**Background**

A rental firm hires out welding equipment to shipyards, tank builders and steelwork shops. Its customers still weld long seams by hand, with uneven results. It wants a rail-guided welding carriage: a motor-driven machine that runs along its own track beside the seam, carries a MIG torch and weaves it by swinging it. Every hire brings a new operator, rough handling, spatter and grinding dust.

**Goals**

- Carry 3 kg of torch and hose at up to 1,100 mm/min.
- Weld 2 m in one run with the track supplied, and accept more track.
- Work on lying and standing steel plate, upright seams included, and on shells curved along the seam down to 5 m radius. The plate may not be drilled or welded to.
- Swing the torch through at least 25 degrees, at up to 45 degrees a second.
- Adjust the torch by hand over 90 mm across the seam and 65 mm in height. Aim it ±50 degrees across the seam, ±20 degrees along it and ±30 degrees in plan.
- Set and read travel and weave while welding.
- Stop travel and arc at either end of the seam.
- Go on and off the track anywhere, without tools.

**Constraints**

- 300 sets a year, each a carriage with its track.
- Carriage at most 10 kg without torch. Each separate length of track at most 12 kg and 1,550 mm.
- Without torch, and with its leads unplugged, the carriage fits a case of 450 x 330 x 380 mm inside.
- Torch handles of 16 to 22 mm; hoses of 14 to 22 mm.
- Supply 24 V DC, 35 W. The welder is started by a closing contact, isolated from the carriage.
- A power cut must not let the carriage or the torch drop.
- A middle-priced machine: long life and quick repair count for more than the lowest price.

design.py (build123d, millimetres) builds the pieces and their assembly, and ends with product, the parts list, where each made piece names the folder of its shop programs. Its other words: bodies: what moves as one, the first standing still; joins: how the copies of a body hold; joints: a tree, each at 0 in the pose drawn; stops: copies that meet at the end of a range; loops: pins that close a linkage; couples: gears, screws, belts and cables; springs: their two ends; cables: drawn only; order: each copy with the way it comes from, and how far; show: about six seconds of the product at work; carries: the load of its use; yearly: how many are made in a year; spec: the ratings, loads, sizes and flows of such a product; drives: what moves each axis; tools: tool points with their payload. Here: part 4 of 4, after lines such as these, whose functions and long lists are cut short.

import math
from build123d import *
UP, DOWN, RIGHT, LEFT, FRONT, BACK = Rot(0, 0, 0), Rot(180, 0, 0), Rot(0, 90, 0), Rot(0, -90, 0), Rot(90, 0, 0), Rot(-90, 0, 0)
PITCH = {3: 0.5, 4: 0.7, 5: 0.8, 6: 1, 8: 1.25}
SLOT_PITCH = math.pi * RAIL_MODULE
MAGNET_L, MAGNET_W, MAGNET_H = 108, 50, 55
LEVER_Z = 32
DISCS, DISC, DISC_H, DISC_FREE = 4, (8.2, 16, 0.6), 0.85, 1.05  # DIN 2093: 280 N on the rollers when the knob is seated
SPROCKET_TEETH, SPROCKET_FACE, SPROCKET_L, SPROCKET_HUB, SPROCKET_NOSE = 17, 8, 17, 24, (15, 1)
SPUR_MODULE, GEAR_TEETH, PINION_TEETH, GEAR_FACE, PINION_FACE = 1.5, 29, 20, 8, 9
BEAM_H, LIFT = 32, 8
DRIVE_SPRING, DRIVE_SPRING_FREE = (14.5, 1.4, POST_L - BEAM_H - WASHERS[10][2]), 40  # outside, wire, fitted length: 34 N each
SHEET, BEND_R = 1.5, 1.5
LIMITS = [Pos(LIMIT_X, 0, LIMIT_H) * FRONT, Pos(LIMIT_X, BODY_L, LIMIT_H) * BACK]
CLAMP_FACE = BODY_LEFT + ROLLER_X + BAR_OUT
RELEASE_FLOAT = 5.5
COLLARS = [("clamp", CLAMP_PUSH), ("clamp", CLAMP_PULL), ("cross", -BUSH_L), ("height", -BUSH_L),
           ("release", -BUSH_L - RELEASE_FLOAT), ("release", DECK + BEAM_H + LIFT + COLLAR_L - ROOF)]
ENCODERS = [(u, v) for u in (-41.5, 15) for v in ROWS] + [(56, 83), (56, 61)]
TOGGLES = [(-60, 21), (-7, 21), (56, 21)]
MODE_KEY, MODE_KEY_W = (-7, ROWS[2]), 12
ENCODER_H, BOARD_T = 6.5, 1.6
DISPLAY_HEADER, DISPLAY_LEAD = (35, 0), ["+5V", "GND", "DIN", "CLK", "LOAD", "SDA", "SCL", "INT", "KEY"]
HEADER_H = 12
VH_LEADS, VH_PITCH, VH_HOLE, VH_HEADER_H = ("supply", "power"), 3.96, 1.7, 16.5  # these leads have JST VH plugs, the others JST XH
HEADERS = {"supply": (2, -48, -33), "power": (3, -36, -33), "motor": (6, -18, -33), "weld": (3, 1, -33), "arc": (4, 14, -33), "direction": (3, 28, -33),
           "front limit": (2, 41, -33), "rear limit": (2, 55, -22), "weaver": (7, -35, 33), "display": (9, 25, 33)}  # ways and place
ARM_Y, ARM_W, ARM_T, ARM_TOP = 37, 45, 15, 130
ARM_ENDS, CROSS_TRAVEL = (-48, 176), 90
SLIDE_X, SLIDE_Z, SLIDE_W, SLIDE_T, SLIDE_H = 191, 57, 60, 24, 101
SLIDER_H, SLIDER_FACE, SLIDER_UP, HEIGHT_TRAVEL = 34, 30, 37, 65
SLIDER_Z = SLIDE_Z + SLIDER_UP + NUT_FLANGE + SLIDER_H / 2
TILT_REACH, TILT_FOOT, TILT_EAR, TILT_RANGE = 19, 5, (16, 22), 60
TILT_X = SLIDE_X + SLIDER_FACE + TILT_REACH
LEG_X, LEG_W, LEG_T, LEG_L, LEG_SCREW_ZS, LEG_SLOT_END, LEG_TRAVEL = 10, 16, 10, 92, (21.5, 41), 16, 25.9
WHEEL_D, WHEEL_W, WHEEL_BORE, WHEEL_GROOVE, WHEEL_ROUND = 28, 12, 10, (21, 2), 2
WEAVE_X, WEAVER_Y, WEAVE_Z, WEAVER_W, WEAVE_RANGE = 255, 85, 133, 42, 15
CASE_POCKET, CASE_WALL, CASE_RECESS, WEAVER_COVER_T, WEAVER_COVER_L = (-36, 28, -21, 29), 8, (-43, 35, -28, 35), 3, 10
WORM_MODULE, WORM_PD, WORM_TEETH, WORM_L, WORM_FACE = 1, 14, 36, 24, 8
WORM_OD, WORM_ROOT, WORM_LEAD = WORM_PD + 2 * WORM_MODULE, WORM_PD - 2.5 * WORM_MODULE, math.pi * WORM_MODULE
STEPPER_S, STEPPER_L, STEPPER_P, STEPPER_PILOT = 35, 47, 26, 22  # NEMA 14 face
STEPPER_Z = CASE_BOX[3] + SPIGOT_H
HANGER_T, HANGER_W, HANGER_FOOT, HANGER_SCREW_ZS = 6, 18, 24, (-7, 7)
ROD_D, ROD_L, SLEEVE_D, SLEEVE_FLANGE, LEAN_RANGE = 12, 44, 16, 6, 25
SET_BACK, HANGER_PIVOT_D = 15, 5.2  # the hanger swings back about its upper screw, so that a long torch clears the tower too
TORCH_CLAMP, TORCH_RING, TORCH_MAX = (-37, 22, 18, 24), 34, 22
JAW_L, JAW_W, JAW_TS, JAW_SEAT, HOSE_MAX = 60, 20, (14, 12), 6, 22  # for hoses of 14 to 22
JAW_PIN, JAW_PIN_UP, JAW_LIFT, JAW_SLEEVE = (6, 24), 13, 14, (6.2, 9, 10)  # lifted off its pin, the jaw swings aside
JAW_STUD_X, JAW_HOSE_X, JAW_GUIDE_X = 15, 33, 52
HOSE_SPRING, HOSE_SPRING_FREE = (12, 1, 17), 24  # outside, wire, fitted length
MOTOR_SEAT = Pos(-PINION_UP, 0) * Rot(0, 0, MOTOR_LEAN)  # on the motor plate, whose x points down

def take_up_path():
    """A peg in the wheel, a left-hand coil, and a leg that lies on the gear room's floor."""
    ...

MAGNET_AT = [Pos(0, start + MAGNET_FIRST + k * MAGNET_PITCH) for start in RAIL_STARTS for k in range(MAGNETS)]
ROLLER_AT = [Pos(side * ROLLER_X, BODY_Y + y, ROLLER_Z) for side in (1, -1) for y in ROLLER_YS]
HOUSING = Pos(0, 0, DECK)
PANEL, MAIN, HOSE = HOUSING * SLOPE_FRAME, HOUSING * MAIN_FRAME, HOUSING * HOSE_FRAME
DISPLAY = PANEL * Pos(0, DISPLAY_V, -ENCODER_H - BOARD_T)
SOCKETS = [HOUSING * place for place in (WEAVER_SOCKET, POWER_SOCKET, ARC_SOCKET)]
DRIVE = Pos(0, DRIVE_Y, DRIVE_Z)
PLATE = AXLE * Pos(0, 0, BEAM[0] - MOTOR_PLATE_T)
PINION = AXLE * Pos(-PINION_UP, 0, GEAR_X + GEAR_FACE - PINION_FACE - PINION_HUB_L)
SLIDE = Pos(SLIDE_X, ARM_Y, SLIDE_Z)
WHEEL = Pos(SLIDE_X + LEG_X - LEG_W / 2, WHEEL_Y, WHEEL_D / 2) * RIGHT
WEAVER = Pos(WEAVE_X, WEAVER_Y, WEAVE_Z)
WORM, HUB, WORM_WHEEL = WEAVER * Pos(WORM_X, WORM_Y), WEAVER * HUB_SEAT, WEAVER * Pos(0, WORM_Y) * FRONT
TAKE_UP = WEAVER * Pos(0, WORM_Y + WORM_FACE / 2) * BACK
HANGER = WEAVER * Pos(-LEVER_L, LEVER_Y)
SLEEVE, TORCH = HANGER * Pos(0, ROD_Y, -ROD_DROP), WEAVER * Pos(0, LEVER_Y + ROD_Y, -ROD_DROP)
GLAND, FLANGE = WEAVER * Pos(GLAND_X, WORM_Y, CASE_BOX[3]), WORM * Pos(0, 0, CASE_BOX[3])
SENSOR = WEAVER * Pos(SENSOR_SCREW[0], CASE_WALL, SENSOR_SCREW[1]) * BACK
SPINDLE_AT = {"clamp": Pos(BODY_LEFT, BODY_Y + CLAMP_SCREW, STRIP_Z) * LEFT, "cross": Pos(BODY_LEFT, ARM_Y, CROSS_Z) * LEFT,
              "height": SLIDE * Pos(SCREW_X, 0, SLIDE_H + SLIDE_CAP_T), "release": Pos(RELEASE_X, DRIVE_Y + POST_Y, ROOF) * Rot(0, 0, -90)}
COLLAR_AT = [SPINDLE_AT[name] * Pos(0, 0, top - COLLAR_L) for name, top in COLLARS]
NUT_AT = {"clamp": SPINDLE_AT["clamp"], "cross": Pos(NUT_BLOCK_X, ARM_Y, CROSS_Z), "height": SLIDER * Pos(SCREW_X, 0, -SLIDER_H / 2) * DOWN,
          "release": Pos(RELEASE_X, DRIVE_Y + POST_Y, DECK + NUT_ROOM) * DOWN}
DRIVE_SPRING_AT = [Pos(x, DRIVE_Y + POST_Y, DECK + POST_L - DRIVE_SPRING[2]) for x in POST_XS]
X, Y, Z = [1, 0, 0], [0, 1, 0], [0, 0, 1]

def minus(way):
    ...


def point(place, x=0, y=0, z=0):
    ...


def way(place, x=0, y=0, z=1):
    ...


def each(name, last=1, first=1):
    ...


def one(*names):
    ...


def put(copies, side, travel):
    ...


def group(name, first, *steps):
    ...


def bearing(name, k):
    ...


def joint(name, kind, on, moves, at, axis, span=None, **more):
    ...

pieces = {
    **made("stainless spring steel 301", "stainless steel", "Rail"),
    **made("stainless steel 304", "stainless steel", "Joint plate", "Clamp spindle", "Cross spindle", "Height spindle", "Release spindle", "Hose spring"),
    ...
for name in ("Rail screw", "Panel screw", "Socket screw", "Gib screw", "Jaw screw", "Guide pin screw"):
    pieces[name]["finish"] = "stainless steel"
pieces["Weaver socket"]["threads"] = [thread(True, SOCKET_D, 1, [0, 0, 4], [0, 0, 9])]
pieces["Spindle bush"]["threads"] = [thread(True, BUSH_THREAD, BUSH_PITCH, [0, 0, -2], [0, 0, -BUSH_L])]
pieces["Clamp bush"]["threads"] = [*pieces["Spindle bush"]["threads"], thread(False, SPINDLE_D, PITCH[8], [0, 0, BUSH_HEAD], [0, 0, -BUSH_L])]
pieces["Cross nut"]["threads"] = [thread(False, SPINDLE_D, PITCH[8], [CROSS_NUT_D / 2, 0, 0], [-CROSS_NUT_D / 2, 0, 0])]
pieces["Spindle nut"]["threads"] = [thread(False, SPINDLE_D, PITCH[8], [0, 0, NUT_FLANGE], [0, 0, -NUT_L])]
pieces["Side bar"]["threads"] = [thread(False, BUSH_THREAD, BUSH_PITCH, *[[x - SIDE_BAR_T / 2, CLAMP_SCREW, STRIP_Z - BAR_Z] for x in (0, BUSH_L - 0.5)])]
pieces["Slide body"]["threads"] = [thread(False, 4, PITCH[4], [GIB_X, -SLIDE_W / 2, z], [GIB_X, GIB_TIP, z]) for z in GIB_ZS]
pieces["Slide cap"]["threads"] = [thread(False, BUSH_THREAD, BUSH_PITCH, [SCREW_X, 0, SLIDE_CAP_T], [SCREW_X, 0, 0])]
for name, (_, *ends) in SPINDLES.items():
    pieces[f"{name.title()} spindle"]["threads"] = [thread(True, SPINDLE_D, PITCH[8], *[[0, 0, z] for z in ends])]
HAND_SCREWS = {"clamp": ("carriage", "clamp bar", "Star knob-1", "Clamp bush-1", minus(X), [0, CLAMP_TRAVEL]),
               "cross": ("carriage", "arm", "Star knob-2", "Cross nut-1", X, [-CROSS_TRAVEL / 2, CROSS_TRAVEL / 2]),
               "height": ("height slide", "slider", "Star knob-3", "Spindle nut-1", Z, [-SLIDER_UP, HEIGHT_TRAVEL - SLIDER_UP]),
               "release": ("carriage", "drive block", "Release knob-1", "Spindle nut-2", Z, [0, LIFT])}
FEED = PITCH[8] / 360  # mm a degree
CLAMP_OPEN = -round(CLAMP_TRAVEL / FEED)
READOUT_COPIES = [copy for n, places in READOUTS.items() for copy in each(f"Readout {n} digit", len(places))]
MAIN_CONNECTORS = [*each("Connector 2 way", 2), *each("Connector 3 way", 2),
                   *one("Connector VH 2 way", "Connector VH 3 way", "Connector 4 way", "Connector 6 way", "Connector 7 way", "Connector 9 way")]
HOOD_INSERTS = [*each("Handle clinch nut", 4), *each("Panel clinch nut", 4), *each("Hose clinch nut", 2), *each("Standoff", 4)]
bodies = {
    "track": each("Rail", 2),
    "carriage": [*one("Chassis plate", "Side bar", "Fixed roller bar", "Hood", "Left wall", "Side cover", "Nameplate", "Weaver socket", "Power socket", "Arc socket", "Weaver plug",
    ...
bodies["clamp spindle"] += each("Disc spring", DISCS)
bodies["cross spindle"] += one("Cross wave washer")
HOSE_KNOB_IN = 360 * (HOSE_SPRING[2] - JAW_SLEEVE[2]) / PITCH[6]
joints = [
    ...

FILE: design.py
    joint("tilt", "hinge", "slider", "weaver", [TILT_X, ARM_Y + TILT_EAR[1], SLIDER_Z], Y, [-TILT_RANGE, TILT_RANGE], holds_by=one("Tilt hub", "Tilt bracket")),
    joint("weave", "hinge", "weaver", "weave arm", point(WORM_WHEEL), Y, [-WEAVE_RANGE, WEAVE_RANGE]),
    joint("set back", "hinge", "weave arm", "hanger", point(HANGER, z=HANGER_SCREW_ZS[1]), X, [0, SET_BACK], holds_by=one("Hanger screw", "Hanger")),
    joint("lean", "hinge", "hanger", "torch clamp", point(SLEEVE), X, [-LEAN_RANGE, LEAN_RANGE], holds_by=one("Hanger", "Insulating sleeve")),
    *[joint(name, "slide", on, moves, point(NUT_AT[name]), axis, span) for name, (on, moves, _, _, axis, span) in HAND_SCREWS.items()],
    joint("clamp knob", "screw", "carriage", "clamp spindle", point(NUT_AT["clamp"]), X, [CLAMP_OPEN, 0], pitch=PITCH[8]),
    joint("release knob", "turn-slide", "carriage", "release spindle", point(SPINDLE_AT["release"]), minus(Z), {"slide": [-RELEASE_FLOAT, 0], "turn": [0, round(LIFT / FEED)]},
          holds_by="load"),
    *[joint(f"{name} knob", "hinge", on, f"{name} spindle", point(SPINDLE_AT[name]), minus(axis), [round(v / FEED) for v in span])
      for name, (on, _, _, _, axis, span) in HAND_SCREWS.items() if name in ("cross", "height")],
    joint("sprockets", "hinge", "drive block", "sprocket shaft", point(DRIVE), X),
    joint("travel motor", "hinge", "drive block", "motor shaft", point(PINION), X),
    joint("worm", "hinge", "weaver", "worm shaft", point(WORM), Z),
    joint("leg", "slide", "height slide", "wheel leg", point(SLIDE, LEG_X, SLIDE_W / 2, LEG_SCREW_ZS[0]), Z, [0, LEG_TRAVEL], holds_by=one("Leg washer", "Wheel leg")),
    joint("wheel", "hinge", "wheel leg", "support wheel", point(WHEEL, z=LEG_W + WHEEL_W / 2), X),
    joint("torch grip", "screw", "torch clamp", "torch screw", point(TORCH, TORCH_CLAMP[1]), minus(X), [-5040, 4050], pitch=PITCH[5], comes_out=True),
    joint("hose jaw", "turn-slide", "carriage", "hose jaw", point(HOSE, JAW_STUD_X), way(HOSE), {"slide": [0, JAW_LIFT], "turn": [0, 90]},
          after={"hose knob": HOSE_KNOB_IN - 360 * JAW_LIFT / PITCH[6], "hose jaw.slide": JAW_LIFT}),
    joint("hose knob", "screw", "carriage", "hose knob", point(HOSE, JAW_STUD_X), minus(way(HOSE)), [-3960, HOSE_KNOB_IN], pitch=PITCH[6], comes_out=True),
    joint("mode key", "slide", "carriage", "mode key", point(PANEL, *MODE_KEY), minus(way(PANEL)), [0, 0.3]),
    *[joint(f"roller {k}", "hinge", "carriage" if k < 3 else "clamp bar", f"roller {k}", point(at), Z) for k, at in enumerate(ROLLER_AT, 1)],
    *[joint(f"dial {k}", "hinge", "carriage", f"dial {k}", point(PANEL, *at), way(PANEL)) for k, at in enumerate(ENCODERS, 1)],
    *[joint(f"toggle {k}", "hinge", "carriage", f"toggle {k}", point(PANEL, *at, 6), way(PANEL, 0, 1, 0), [-12, 12]) for k, at in enumerate(TOGGLES, 1)],
    *[joint(f"plunger {k}", "slide", "carriage", f"plunger {k}", point(HOUSING * at), minus(way(at)), [0, 2]) for k, at in enumerate(LIMITS, 1)],
    *[joint(f"magnet lever {k}", "hinge", "track", f"magnet lever {k}", point(at, MAGNET_L / 2, 0, LEVER_Z), X, [0, 180]) for k, at in enumerate(MAGNET_AT, 1)],
]

couples = [
    # The sprockets run in the slots of either rail, and the rollers and the support wheel turn with the travel too
    {"follows": "sprockets", "drive": "travel", "ratio": -360 / (SPROCKET_TEETH * SLOT_PITCH), "between": one("Sprocket", "Rail")},
    {"follows": "travel motor", "drive": "sprockets", "ratio": -GEAR_TEETH / PINION_TEETH, "between": one("Pinion", "Drive gear")},
    {"follows": "worm", "drive": "weave", "ratio": -WORM_TEETH, "between": one("Worm", "Worm wheel")},
    *[{"follows": name, "drive": drive, "ratio": FEED, "between": [HAND_SCREWS[name][3], f"{name.title()} spindle-1"]}
      for name, drive in (("cross", "cross knob"), ("height", "height knob"), ("release", "release knob.turn"))],
]

pressed = [
    *[(f"Bar dowel-{k}", "Side bar-1" if k < 3 else "Fixed roller bar-1") for k in range(1, 5)],
    *[(f"Roller pin-{k}", "Fixed roller bar-1" if k < 3 else "Clamp roller bar-1") for k in range(1, 5)],
    *[(f"Roller bearing outer-{k}", f"Roller-{(k + 1) // 2}") for k in range(1, 9)],
    *zip(each("Spindle nut", 2), one("Slider", "Drive block")),
    *[(copy, f"{seat}-1") for copies, seat in (
        (each("Guide bush", 2), "Clamp roller bar"), (each("Guide dowel", 2), "Arm guide"), (one("Wheel bush"), "Support wheel"), (one("Jaw pin"), "Fixed jaw"),
        (each("Post bush", 2) + each("Drive bearing outer", 2) + each("Motor plate dowel", 2), "Drive block"), (each("Drive bearing inner", 2), "Drive shaft"),
        (HOOD_INSERTS, "Hood"), (each("Foot clinch nut", 4), "Left wall"), (each("Cover clinch nut", 5), "Cover frame"),
        (one("Pinion bearing outer"), "Motor plate"), (one("Pinion bearing inner"), "Pinion"), (one("Worm bearing outer", "Bearing cap"), "Weaver case"), (one("Worm bearing inner"), "Worm"),
        (each("Weave bearing inner", 2), "Weave shaft"), (one("Lip seal"), "Weaver cover"), (one("Stop pin"), "Weave lever"), (one("Insulating sleeve", "Rod pin"), "Torch rod"),
        (one("Torch rod", "Rod pin"), "Torch clamp"), (one("Lever pin", "Worm wheel pin"), "Weave shaft"), (one("Tilt stop pin"), "Tilt hub"), (one("Lean stop pin"), "Hanger")) for copy in copies],
    *[(f"Knob pin-{k}", f"{name.title()} spindle-1") for k, name in enumerate(HAND_SCREWS, 1)],
    *[(f"Collar pin-{k}", f"{name.title()} spindle-1") for k, (name, _) in enumerate(COLLARS, 1)],
    *zip(each("Control knob", 8), each("Encoder shaft", 8)),
]
joins = [
    *[[a, b, "press"] for a, b in pressed],
    ["Left wall-1", "Hood-1", "weld"], ["Cover frame-1", "Hood-1", "weld"], ["Tower lid-1", "Tower-1", "weld"],  # TIG corner seams, dressed flush
    ["Weld nut-1", "Left wall-1", "weld"], ["Weld nut-2", "Hood-1", "weld"],  # projection welds
    ["Bend sleeve-1", "Weaver plug-1", "clamp"], ["Overlay-1", "Panel-1", "glue"], ["Nameplate-1", "Hood-1", "glue"], ["Home magnet-1", "Worm wheel-1", "glue"],
    *[[copy, "Main board-1", "solder"] for copy in MAIN_CONNECTORS],
    *[[copy, "Display board-1", "solder"] for copy in (*READOUT_COPIES, *each("Encoder", 8), "Mode switch-1", "Connector 9 way-2")],
]


def roller_group(k):
    return group(f"roller {k}", f"Roller-{k}", put(bearing("Roller", 2 * k - 1), minus(Z), 15), put(bearing("Roller", 2 * k), Z, 15),
                 put(f"Roller spacer-{2 * k - 1}", minus(Z), 10), put(f"Roller spacer-{2 * k}", Z, 10))


def fit_roller(k, side):
    return [put(f"@roller {k}", side, 30), put(f"Roller pin-{k}", minus(Z), 35)]


def fit_collar(k, side, travel):
    return [put(f"Spindle collar-{k}", side, travel), put(f"Collar pin-{k}", way(COLLAR_AT[k - 1], 1, 0, 0), 20)]


def fit_knob(name):
    k, at = list(HAND_SCREWS).index(name) + 1, SPINDLE_AT[name]
    return [put(HAND_SCREWS[name][2], way(at), 25), put(f"Knob pin-{k}", way(at, 1, 0, 0), 30)]


order = [
    {"put": ["Chassis plate-1"]},
    *[roller_group(k) for k in range(1, 5)],
    group("fixed bar", "Fixed roller bar-1", *fit_roller(1, X), *fit_roller(2, X), put(each("Bar dowel", 4, 3), Z, 20)),
    group("side bar", "Side bar-1", put(each("Guide pin", 2), X, 30), put(each("Guide pin screw", 2), minus(X), 25), put(each("Bar dowel", 2), Z, 20), put("Clamp bush-1", minus(X), 20)),
    group("clamp spindle", "Clamp spindle-1", *fit_collar(2, X, 20)),
    group("clamp", "Clamp roller bar-1", put(each("Guide bush", 2), minus(X), 25), *fit_roller(3, minus(X)), *fit_roller(4, minus(X)), put("@clamp spindle", X, 80),
          *[put(copy, minus(X), 60) for copy in ("Thrust washer-1", *reversed(each("Disc spring", DISCS)))], *fit_collar(1, minus(X), 55),
          put("@side bar", minus(X), 45), *fit_knob("clamp")),
    put("Finger guard-1", minus(Z), 20), put(each("Guard screw", 2), Z, 25), put("@fixed bar", minus(Z), 20), put("@clamp", minus(Z), 20), put(each("Bar screw", 8), Z, 25),

    group("track", each("Magnet", 8) + each("Magnet lever", 8), put(each("Rail block", 6) + each("Joint block", 2), Z, 30), put(each("Magnet screw", 16), Z, 40),
          put("Rail-1", Z, 20), put("Rail-2", Z, 20), put(each("Joint plate", 2), Z, 20), put(each("Rail screw", 31), Z, 25)),
    put("@track", Y, 1200),  # the shop finishes the carriage on the bench, and rolls it on last with its drive lifted

    # The bearing goes on the pinion first. A split ring under the teeth then presses its outer ring home, while the plate lies on its rim round the motor.
    group("pinion", "Pinion-1", put(bearing("Pinion", 1), minus(X), 15)),
    group("travel motor", "Motor plate-1", put(one("Travel motor", "Travel motor shaft"), minus(X), 30), put(each("Travel motor screw", 4), X, 20), put("@pinion", X, 25),
          put("Bearing keeper-1", Z, 35), put("Keeper screw, thread lock-1", X, 20)),
    group("drive", "Drive block-1", put("Post bush-1", minus(Z), 40), put("Post bush-2", Z, 25), put("Spindle nut-2", minus(Z), 25),
          put("Drive bearing clip-1", minus(X), 45), put("Drive bearing clip-2", X, 45), put(bearing("Drive", 1), minus(X), 45),
          put("Drive shaft-1", X, 110), put(bearing("Drive", 2), X, 40), put(each("Key", 2), minus(Z), 20), put("Sprocket-1", minus(X), 40), put("Drive gear-1", minus(X), 30),
          put("Circlip-1", minus(X), 20), put("Sprocket-2", X, 30), put("Circlip-2", X, 20), put(each("Motor plate dowel", 2), minus(X), 20),
          put("@travel motor", minus(X), 30), put(each("Motor plate screw", 2), minus(X), 50)),
    put("@drive", Z, 50), put(each("Post washer", 2), Z, 20), put(each("Drive spring", 2), Z, 20), put(each("Post", 2), Z, 80), {"put": each("Post nut", 2), "path": [[0, 0, -6], [0, -130, 0]]},

    group("arm guide", "Arm guide-1", put(each("Guide dowel", 2), minus(Z), 20)),
    group("arm", "Nut block-1", put("Cross nut-1", minus(Z), 30), put("Cross arm-1", minus(Z), 20), put(each("Nut block screw", 2), Z, 40)),
    put("@arm guide", Z, 20), put("@arm", Z, 30), put("Arm gib-1", Z, 30), put("Guide cap-1", Z, 30), put(each("Guide screw", 4), Z, 50),
    put(each("Arm gib screw", 3), Y, 18), put(each("Arm gib nut", 3), Y, 8),

    group("left wall", "Left wall-1", put("Weld nut-1", X, 20), put(each("Foot clinch nut", 4), Z, 10)),
    group("cover frame", "Cover frame-1", put(each("Cover clinch nut", 5), minus(X), 6)),
    group("main board", "Main board-1", put(MAIN_CONNECTORS, minus(Y), 15)),
    group("hose holder", "Hose bracket-1", put("Fixed jaw-1", X, 30), put(each("Jaw screw", 2), minus(X), 20), put("Jaw pin-1", way(HOSE), 20),
          put("Moving jaw-1", way(HOSE), 20), put("Jaw sleeve-1", way(HOSE), 20), put("Hose spring-1", way(HOSE), 20), put("Hose knob-1", way(HOSE), 45)),
    group("housing", "Hood-1", put("Weld nut-2", minus(Z), 20), put(each("Handle clinch nut", 4), minus(Z), 8), put(each("Panel clinch nut", 4), minus(way(PANEL)), 6),
          put(each("Hose clinch nut", 2), minus(Y), 8), put(each("Standoff", 4), Y, 15), put("@left wall", minus(X), 40), put("@cover frame", X, 20),
          {"put": ["@main board"], "path": [[0, -25, 0], [160, 0, 0]]}, put(each("Board screw", 4), minus(Y), 15),
          *[step for k, (name, at) in enumerate(zip(("Weaver", "Power", "Arc"), SOCKETS), 1) for step in (
              put(f"{name} socket-1", way(at), 20), put(each("Socket screw", 3 * k, 3 * k - 2), way(at), 15), put(each("Socket nut", 3 * k, 3 * k - 2), minus(way(at)), 15))],
          *[step for k, at in enumerate(LIMITS, 1) for step in (put([f"Limit switch-{k}", f"Limit plunger-{k}"], minus(way(at)), 20), put(f"Limit switch nut-{k}", way(at), 20))],
          put("@hose holder", Y, 30), put(each("Hose bracket screw", 2), Y, 20), put("Nameplate-1", Z, 20)),
    {"put": ["@housing"], "path": [[0, 0, 4], [-26, 0, 0], [0, 0, 130]]}, put(each("Housing screw", 4), minus(Z), 50),
    # Both spindles are pinned on the bench. Each screws in with its bush, and out again when the housing is to come off.
    group("release spindle", "Release spindle-1", *fit_collar(5, Z, 50), *fit_collar(6, minus(Z), 55), put("Spindle bush-3", Z, 35), put("Release shim-1", Z, 20), *fit_knob("release")),
    group("cross spindle", "Cross spindle-1", *fit_collar(3, minus(X), 45), put("Spindle bush-1", minus(X), 35), put("Cross wave washer-1", minus(X), 20), *fit_knob("cross")),
    put("@release spindle", Z, 200), put("@cross spindle", minus(X), 140),
    put(each("Handle", 2), Z, 40), put(each("Handle screw", 4), Z, 50),

    group("panel", "Display board-1", put(READOUT_COPIES, way(PANEL), 15), put(each("Encoder", 8) + each("Encoder shaft", 8), way(PANEL), 15),
          put(one("Mode switch", "Mode key"), way(PANEL), 25), put("Connector 9 way-2", minus(way(PANEL)), 15), put("Panel-1", way(PANEL), 25), put("Overlay-1", way(PANEL), 25),
          put(each("Encoder nut", 8), way(PANEL), 20), put(each("Toggle switch", 3) + each("Toggle lever", 3), minus(way(PANEL)), 45), put(each("Toggle boot", 3), way(PANEL), 25),
          put(each("Control knob", 8), way(PANEL), 25)),
    put("@panel", way(PANEL), 40), put(each("Panel screw", 4), way(PANEL), 30), put("Arm wiper-1", X, 115), put("Side cover-1", X, 115), put(each("Cover screw", 7), X, 20),

    group("slider", "Slider-1", put("Spindle nut-1", minus(Z), 20), put("Tilt bracket-1", X, 20), put(each("Tilt bracket screw", 4), X, 60)),
    group("bushed wheel", "Support wheel-1", put("Wheel bush-1", X, 20)),
    group("wheel", "Wheel axle-1", put("@bushed wheel", minus(X), 50), put("Wheel washer-1", minus(X), 35), put("Wheel leg-1", minus(X), 35),
          put("Axle washer-1", minus(X), 20), put("Axle nut-1", minus(X), 20)),
    group("height spindle", "Height spindle-1", *fit_collar(4, Z, 45)),
    group("height slide", "Slide body-1", put("Slide foot-1", minus(Z), 15), put(each("Slide foot screw", 4), minus(Z), 15), put("@slider", Z, 75), put("Gib-1", Z, 110),
          put(each("Gib screw", 3), minus(Y), 20), put(each("Gib nut", 3), minus(Y), 15), put("Slide cap-1", Z, 15), put(each("Slide cap screw", 4), Z, 20),
          put("@height spindle", Z, 120), put("Spindle bush-2", Z, 35), *fit_knob("height"), put("Swivel bracket-1", minus(X), 20), put(each("Slide screw", 4), minus(X), 75),
          put("@wheel", Y, 30), put(each("Leg washer", 2), Y, 15), put(each("Leg screw", 2), Y, 30)),
    put("@height slide", Z, 40), put("Swivel wave washer-1", Z, 30), put(each("Swivel bolt", 2), Z, 30),

    group("tower", "Tower-1", put("Tower lid-1", Z, 15)),
    group("weave motor", "Motor flange-1", put(one("Weave motor", "Weave motor shaft"), Z, 35), put(each("Weave motor screw", 4), minus(Z), 25)),
    group("weave shaft", "Worm wheel-1", put("Home magnet-1", minus(Y), 15), put("Weave shaft-1", Y, 30), put("Worm wheel pin-1", minus(Z), 30),
          put(bearing("Weave", 2), Y, 35), put(bearing("Weave", 1), minus(Y), 15)),
    group("weaver cover", "Weaver cover-1", put("Lip seal-1", Y, 15)),
    group("torch clamp", "Torch clamp-1", put("Torch rod-1", minus(X), 25), put("Rod pin-1", Z, 30), put("Insulating sleeve-1", minus(X), 40), put("Thumb screw-2", X, 25)),

    group("torch holder", "Weave lever-1", put("Stop pin-1", minus(Y), 20), put("Hanger-1", minus(X), 20), put("Thumb screw-1", Z, 21),
          put(each("Hanger screw", 2), minus(X), 40), put("Lean stop pin-1", X, 15), put("@torch clamp", X, 45), put("Sleeve circlip-1", minus(X), 15)),
    group("weaver", "Weaver case-1", put("Home sensor-1", Y, 45), put("Sensor screw-1", Y, 45), put("Worm bearing clip-1", minus(Z), 20), put("Worm-1", Z, 85),
          put(bearing("Worm", 1), minus(Z), 20), put("Worm clip-1", minus(Z), 15), put("Bearing cap-1", minus(Z), 15),
          put("@weave motor", Z, 35), put("Flange set screw-1", Y, 20),
          put("Worm set screw-1", Y, 30),
          {**put("@weave shaft", Y, 50), "lead": round(WORM_LEAD * WORM_TEETH * WORM_PD / WORM_MODULE), "at": point(WORM_WHEEL)}, put("Take-up spring-1", Y, 45),
          put("Cable gland-1", Z, 20), put("@weaver cover", Y, 35), put(each("Weaver cover screw", 4), Y, 30),
          put("@tower", Z, 55), put(each("Tower screw", 2), Y, 25), put("Tilt hub-1", minus(Y), 15), put(each("Hub screw", 3), minus(Y), 55), put("Tilt stop pin-1", minus(Y), 15),
          put("@torch holder", Y, 30), put("Lever pin-1", Z, 30)),
    {"put": ["@weaver"], "path": [[0, 8, 0], [130, 0, 0]]}, put("Tilt washer-1", minus(Y), 40), put("Tilt wave washer-1", minus(Y), 40), put("Tilt bolt-1", minus(Y), 55),
    put("Dust cap-1", Z, 45), put("Weaver plug-1", Z, 45), put("Bend sleeve-1", Z, 20),
]


def lead(d, name, end, *between):
    """A lead from its connector on the main board to a terminal, whose z points at the lead."""
    start = MAIN * Pos(*HEADERS[name][1:], BOARD_T + (VH_HEADER_H if name in VH_LEADS else HEADER_H))
    return {"d": d, "finish": "grey plastic", "through": [["carriage", point(start), way(start)], *[["carriage", list(at), list(heading)] for at, heading in between], ["carriage", point(end), minus(way(end))]]}


SOCKET_PINS = [at * Pos(0, 0, -12) * DOWN for at in SOCKETS]
TOGGLE_PINS = [PANEL * Pos(u, v, -16) * DOWN for u, v in TOGGLES]
LIMIT_PINS = [HOUSING * at * Pos(0, 0, -SHEET - 16) * DOWN for at in LIMITS]

product = {
    "name": "Rail-guided seam welding carriage with angle weaver",
    "yearly": 300,
    "pieces": pieces,
    "bodies": bodies,
    "joins": joins,
    "joints": joints,
    "couples": couples,
    "loops": [{"between": ["clamp spindle", "clamp bar"], "at": point(SPINDLE_AT["clamp"], z=CLAMP_FACE), "axis": X}],
    "stops": [{"joint": "cross", "at": -CROSS_TRAVEL / 2, "between": ["Nut block-1", "Spindle collar-3"]},
              {"joint": "cross", "at": CROSS_TRAVEL / 2, "between": one("Nut block", "Guide cap")},
              {"joint": "height", "at": -SLIDER_UP, "between": one("Spindle nut", "Slide foot")},
              {"joint": "height", "at": HEIGHT_TRAVEL - SLIDER_UP, "between": one("Slider", "Slide cap")},
              {"joint": "release", "at": 0, "between": one("Drive block", "Chassis plate")},
              {"joint": "release", "at": LIFT, "between": ["Drive block-1", "Spindle collar-6"]},
              {"joint": "release knob.slide", "at": 0, "between": ["Release knob-1", "Release shim-1"]},
              {"joint": "release knob.slide", "at": -RELEASE_FLOAT, "between": ["Spindle collar-5", "Spindle bush-3"]},
              *[{"joint": "tilt", "at": side * TILT_RANGE, "between": one("Tilt stop pin", "Tilt bracket")} for side in (-1, 1)],
              *[{"joint": "lean", "at": side * LEAN_RANGE, "between": one("Insulating sleeve", "Lean stop pin")} for side in (-1, 1)],
              {"joint": "leg", "at": LEG_TRAVEL, "between": one("Support wheel", "Slide foot")},
              {"joint": "hose knob", "at": HOSE_KNOB_IN, "between": one("Hose knob", "Jaw sleeve")},
              {"joint": "clamp knob", "at": 0, "between": one("Star knob", "Clamp bush")},
              {"joint": "clamp knob", "at": CLAMP_OPEN, "between": one("Spindle collar", "Clamp bush")}],
    "springs": [{"copy": "Hose spring-1", "from": ["hose jaw", point(HOSE, JAW_STUD_X, 0, JAW_TS[1])], "to": ["hose knob", point(HOSE, JAW_STUD_X, 0, JAW_TS[1] + HOSE_SPRING[2])]},
                *[{"copy": f"Drive spring-{k}", "from": ["drive block", point(at)], "to": ["carriage", point(at, z=DRIVE_SPRING[2])]} for k, at in enumerate(DRIVE_SPRING_AT, 1)],
                {"copy": "Take-up spring-1", "from": ["weave arm", point(TAKE_UP, *take_up_path()[0] @ 0)], "to": ["weaver", point(TAKE_UP, *take_up_path()[-1] @ 1)]}],
    # Travel: 3.5 N m x 29 / 20 x 0.9 on a 25.5 mm radius. Weave: 0.3 N m x 36 x 0.42; three quarters of it are left at 270 rpm, and half is rated.
    # Neither drive has a brake: each is held without power by its self-locking worm
    "drives": [{"joint": "travel", "by": one("Travel motor", "Travel motor shaft"), "rated": 180, "peak": 270, "speed": 18.4, "brake": True},
               {"joint": "weave", "by": one("Weave motor", "Weave motor shaft"), "rated": 2.2, "peak": 3.4, "speed": 45, "brake": True}],
    "tools": [{"on": "Torch clamp-1", "at": point(TORCH), "payload_kg": 3}],
    # 24 V, 3 A: outside supply, power socket, "supply" lead, fuse F1, power toggle ("power" lead), diode D1. The toggle cuts both drives and the arc relay.
    # 5 V, 1 A: converter U2, for the controller U1, the display board ("display" lead), the motor's encoder and the home sensor.
    # Travel motor, 0.6 A, limited to 0.9 A: bridge U3, "motor" lead, which also carries its encoder.
    # Weave stepper, 1 A a phase: driver A1, "weaver" lead, top socket, weaver cable, which also carries the home sensor.
    # Limit switches and the weld and direction toggles: inputs of U1, each on its lead. Through gates U4 an open limit switch also blocks that way of travel and the relay.
    # Arc start: dry contact of relay K1, with 3 mm of bare board round its copper, "arc" lead, rear socket.
    # The display's ribbon and the stepper's four wires lie flat; d is their thickness
    "cables": [
        {"d": 7, "finish": "black rubber", "through": [
            ["carriage", point(SOCKETS[0], z=30), Z], ["carriage", point(SOCKETS[0], z=58), Z], ["carriage", [-58, 132, 392], [-0.08, 0.85, 0.5]],
            ["carriage", [-48, 200, 416], [0.55, 0.8, 0.15]], ["carriage", [35, 216, 421], [0.95, -0.3, -0.05]], ["carriage", [114, 165, 368], [0.6, -0.35, -0.7]],
            ["weaver", [205, 126, 277], [0.8, -0.2, -0.5]], ["weaver", point(GLAND, z=26), minus(Z)], ["weaver", point(GLAND, z=-8), minus(Z)]]},
        {"d": 1.1, "finish": "red plastic", "through": [
            ["weaver", point(GLAND, z=-8), minus(Z)], ["weaver", point(GLAND, -12, 0, -14), minus(X)], ["weaver", point(WORM, 18.5, 0, CASE_POCKET[3]), Z],
            ["weaver", point(WORM, 18.5, 0, STEPPER_Z + STEPPER_L - 10), Z], ["weaver", point(WORM, STEPPER_S / 2, 0, STEPPER_Z + STEPPER_L - 5), [-0.4, 0, 0.9]]]},
        {"d": 1.5, "finish": "grey plastic", "through": [
            ["weaver", point(GLAND, z=-8), minus(Z)], ["weaver", point(WEAVER, 24, 14, 19), [0.1, -0.5, -0.8]], ["weaver", point(SENSOR, 4, 0, 2.5), minus(X)]]},
        lead(4, "weaver", SOCKET_PINS[0], ((-51, 112, 262), minus(Y))),
        lead(3.5, "supply", SOCKET_PINS[1]),
        lead(3, "arc", SOCKET_PINS[2], ((4, 160, 178), (0.3, 0, -1))),
        lead(4, "motor", PLATE * MOTOR_SEAT * Pos(-102, 0, -16.5) * LEFT, ((-42, 85, 226), (-0.1, -1, 0.1)), ((-62, 50, 218), (-0.9, -0.1, -0.4))),
        lead(3.5, "power", TOGGLE_PINS[0], ((-52, 75, 182), (-0.1, -1, -0.2))),
        lead(4, "weld", TOGGLE_PINS[1]),
        lead(4, "direction", TOGGLE_PINS[2], ((14, 90, 188), (0.1, -1, -0.15))),
        lead(2.5, "front limit", LIMIT_PINS[0], ((25, 95, 178), (0.1, -1, -0.3))),
        lead(2.5, "rear limit", LIMIT_PINS[1], ((50, 158, 180), (0.3, 0, -1))),
        lead(1.5, "display", DISPLAY * Pos(*DISPLAY_HEADER, -HEADER_H) * DOWN, ((14, 100, 232), (0, -1, -0.3))),
    ],
    "order": order,
    "show": [{"move": {"cross knob": 25 / FEED, "height knob": -12 / FEED, "tilt": -15, "lean": 10}, "seconds": 1.2},
             *[{"move": {"travel": -45 * k, "weave": WEAVE_RANGE * (-1) ** k}, "seconds": 0.6, "steady": True} for k in range(1, 8)],
             {"move": {"weave": 0, "height knob": 20 / FEED, "swivel": -12}, "seconds": 0.8}],
    "carries": [{"on": ["Torch clamp-1"], "newtons": 30}],
    "spec": {"grams": 28700, "volts": 24, "watts": 35,  # carriage 8.7 kg and two tracks of 10 kg; both motors and the boards
             "work": [{"drive": "cross knob", "by": "hand", "out": "cross", "travel": CROSS_TRAVEL, "newtons": 60},
                      {"drive": "height knob", "by": "hand", "out": "height", "travel": HEIGHT_TRAVEL, "newtons": 45}]},
}
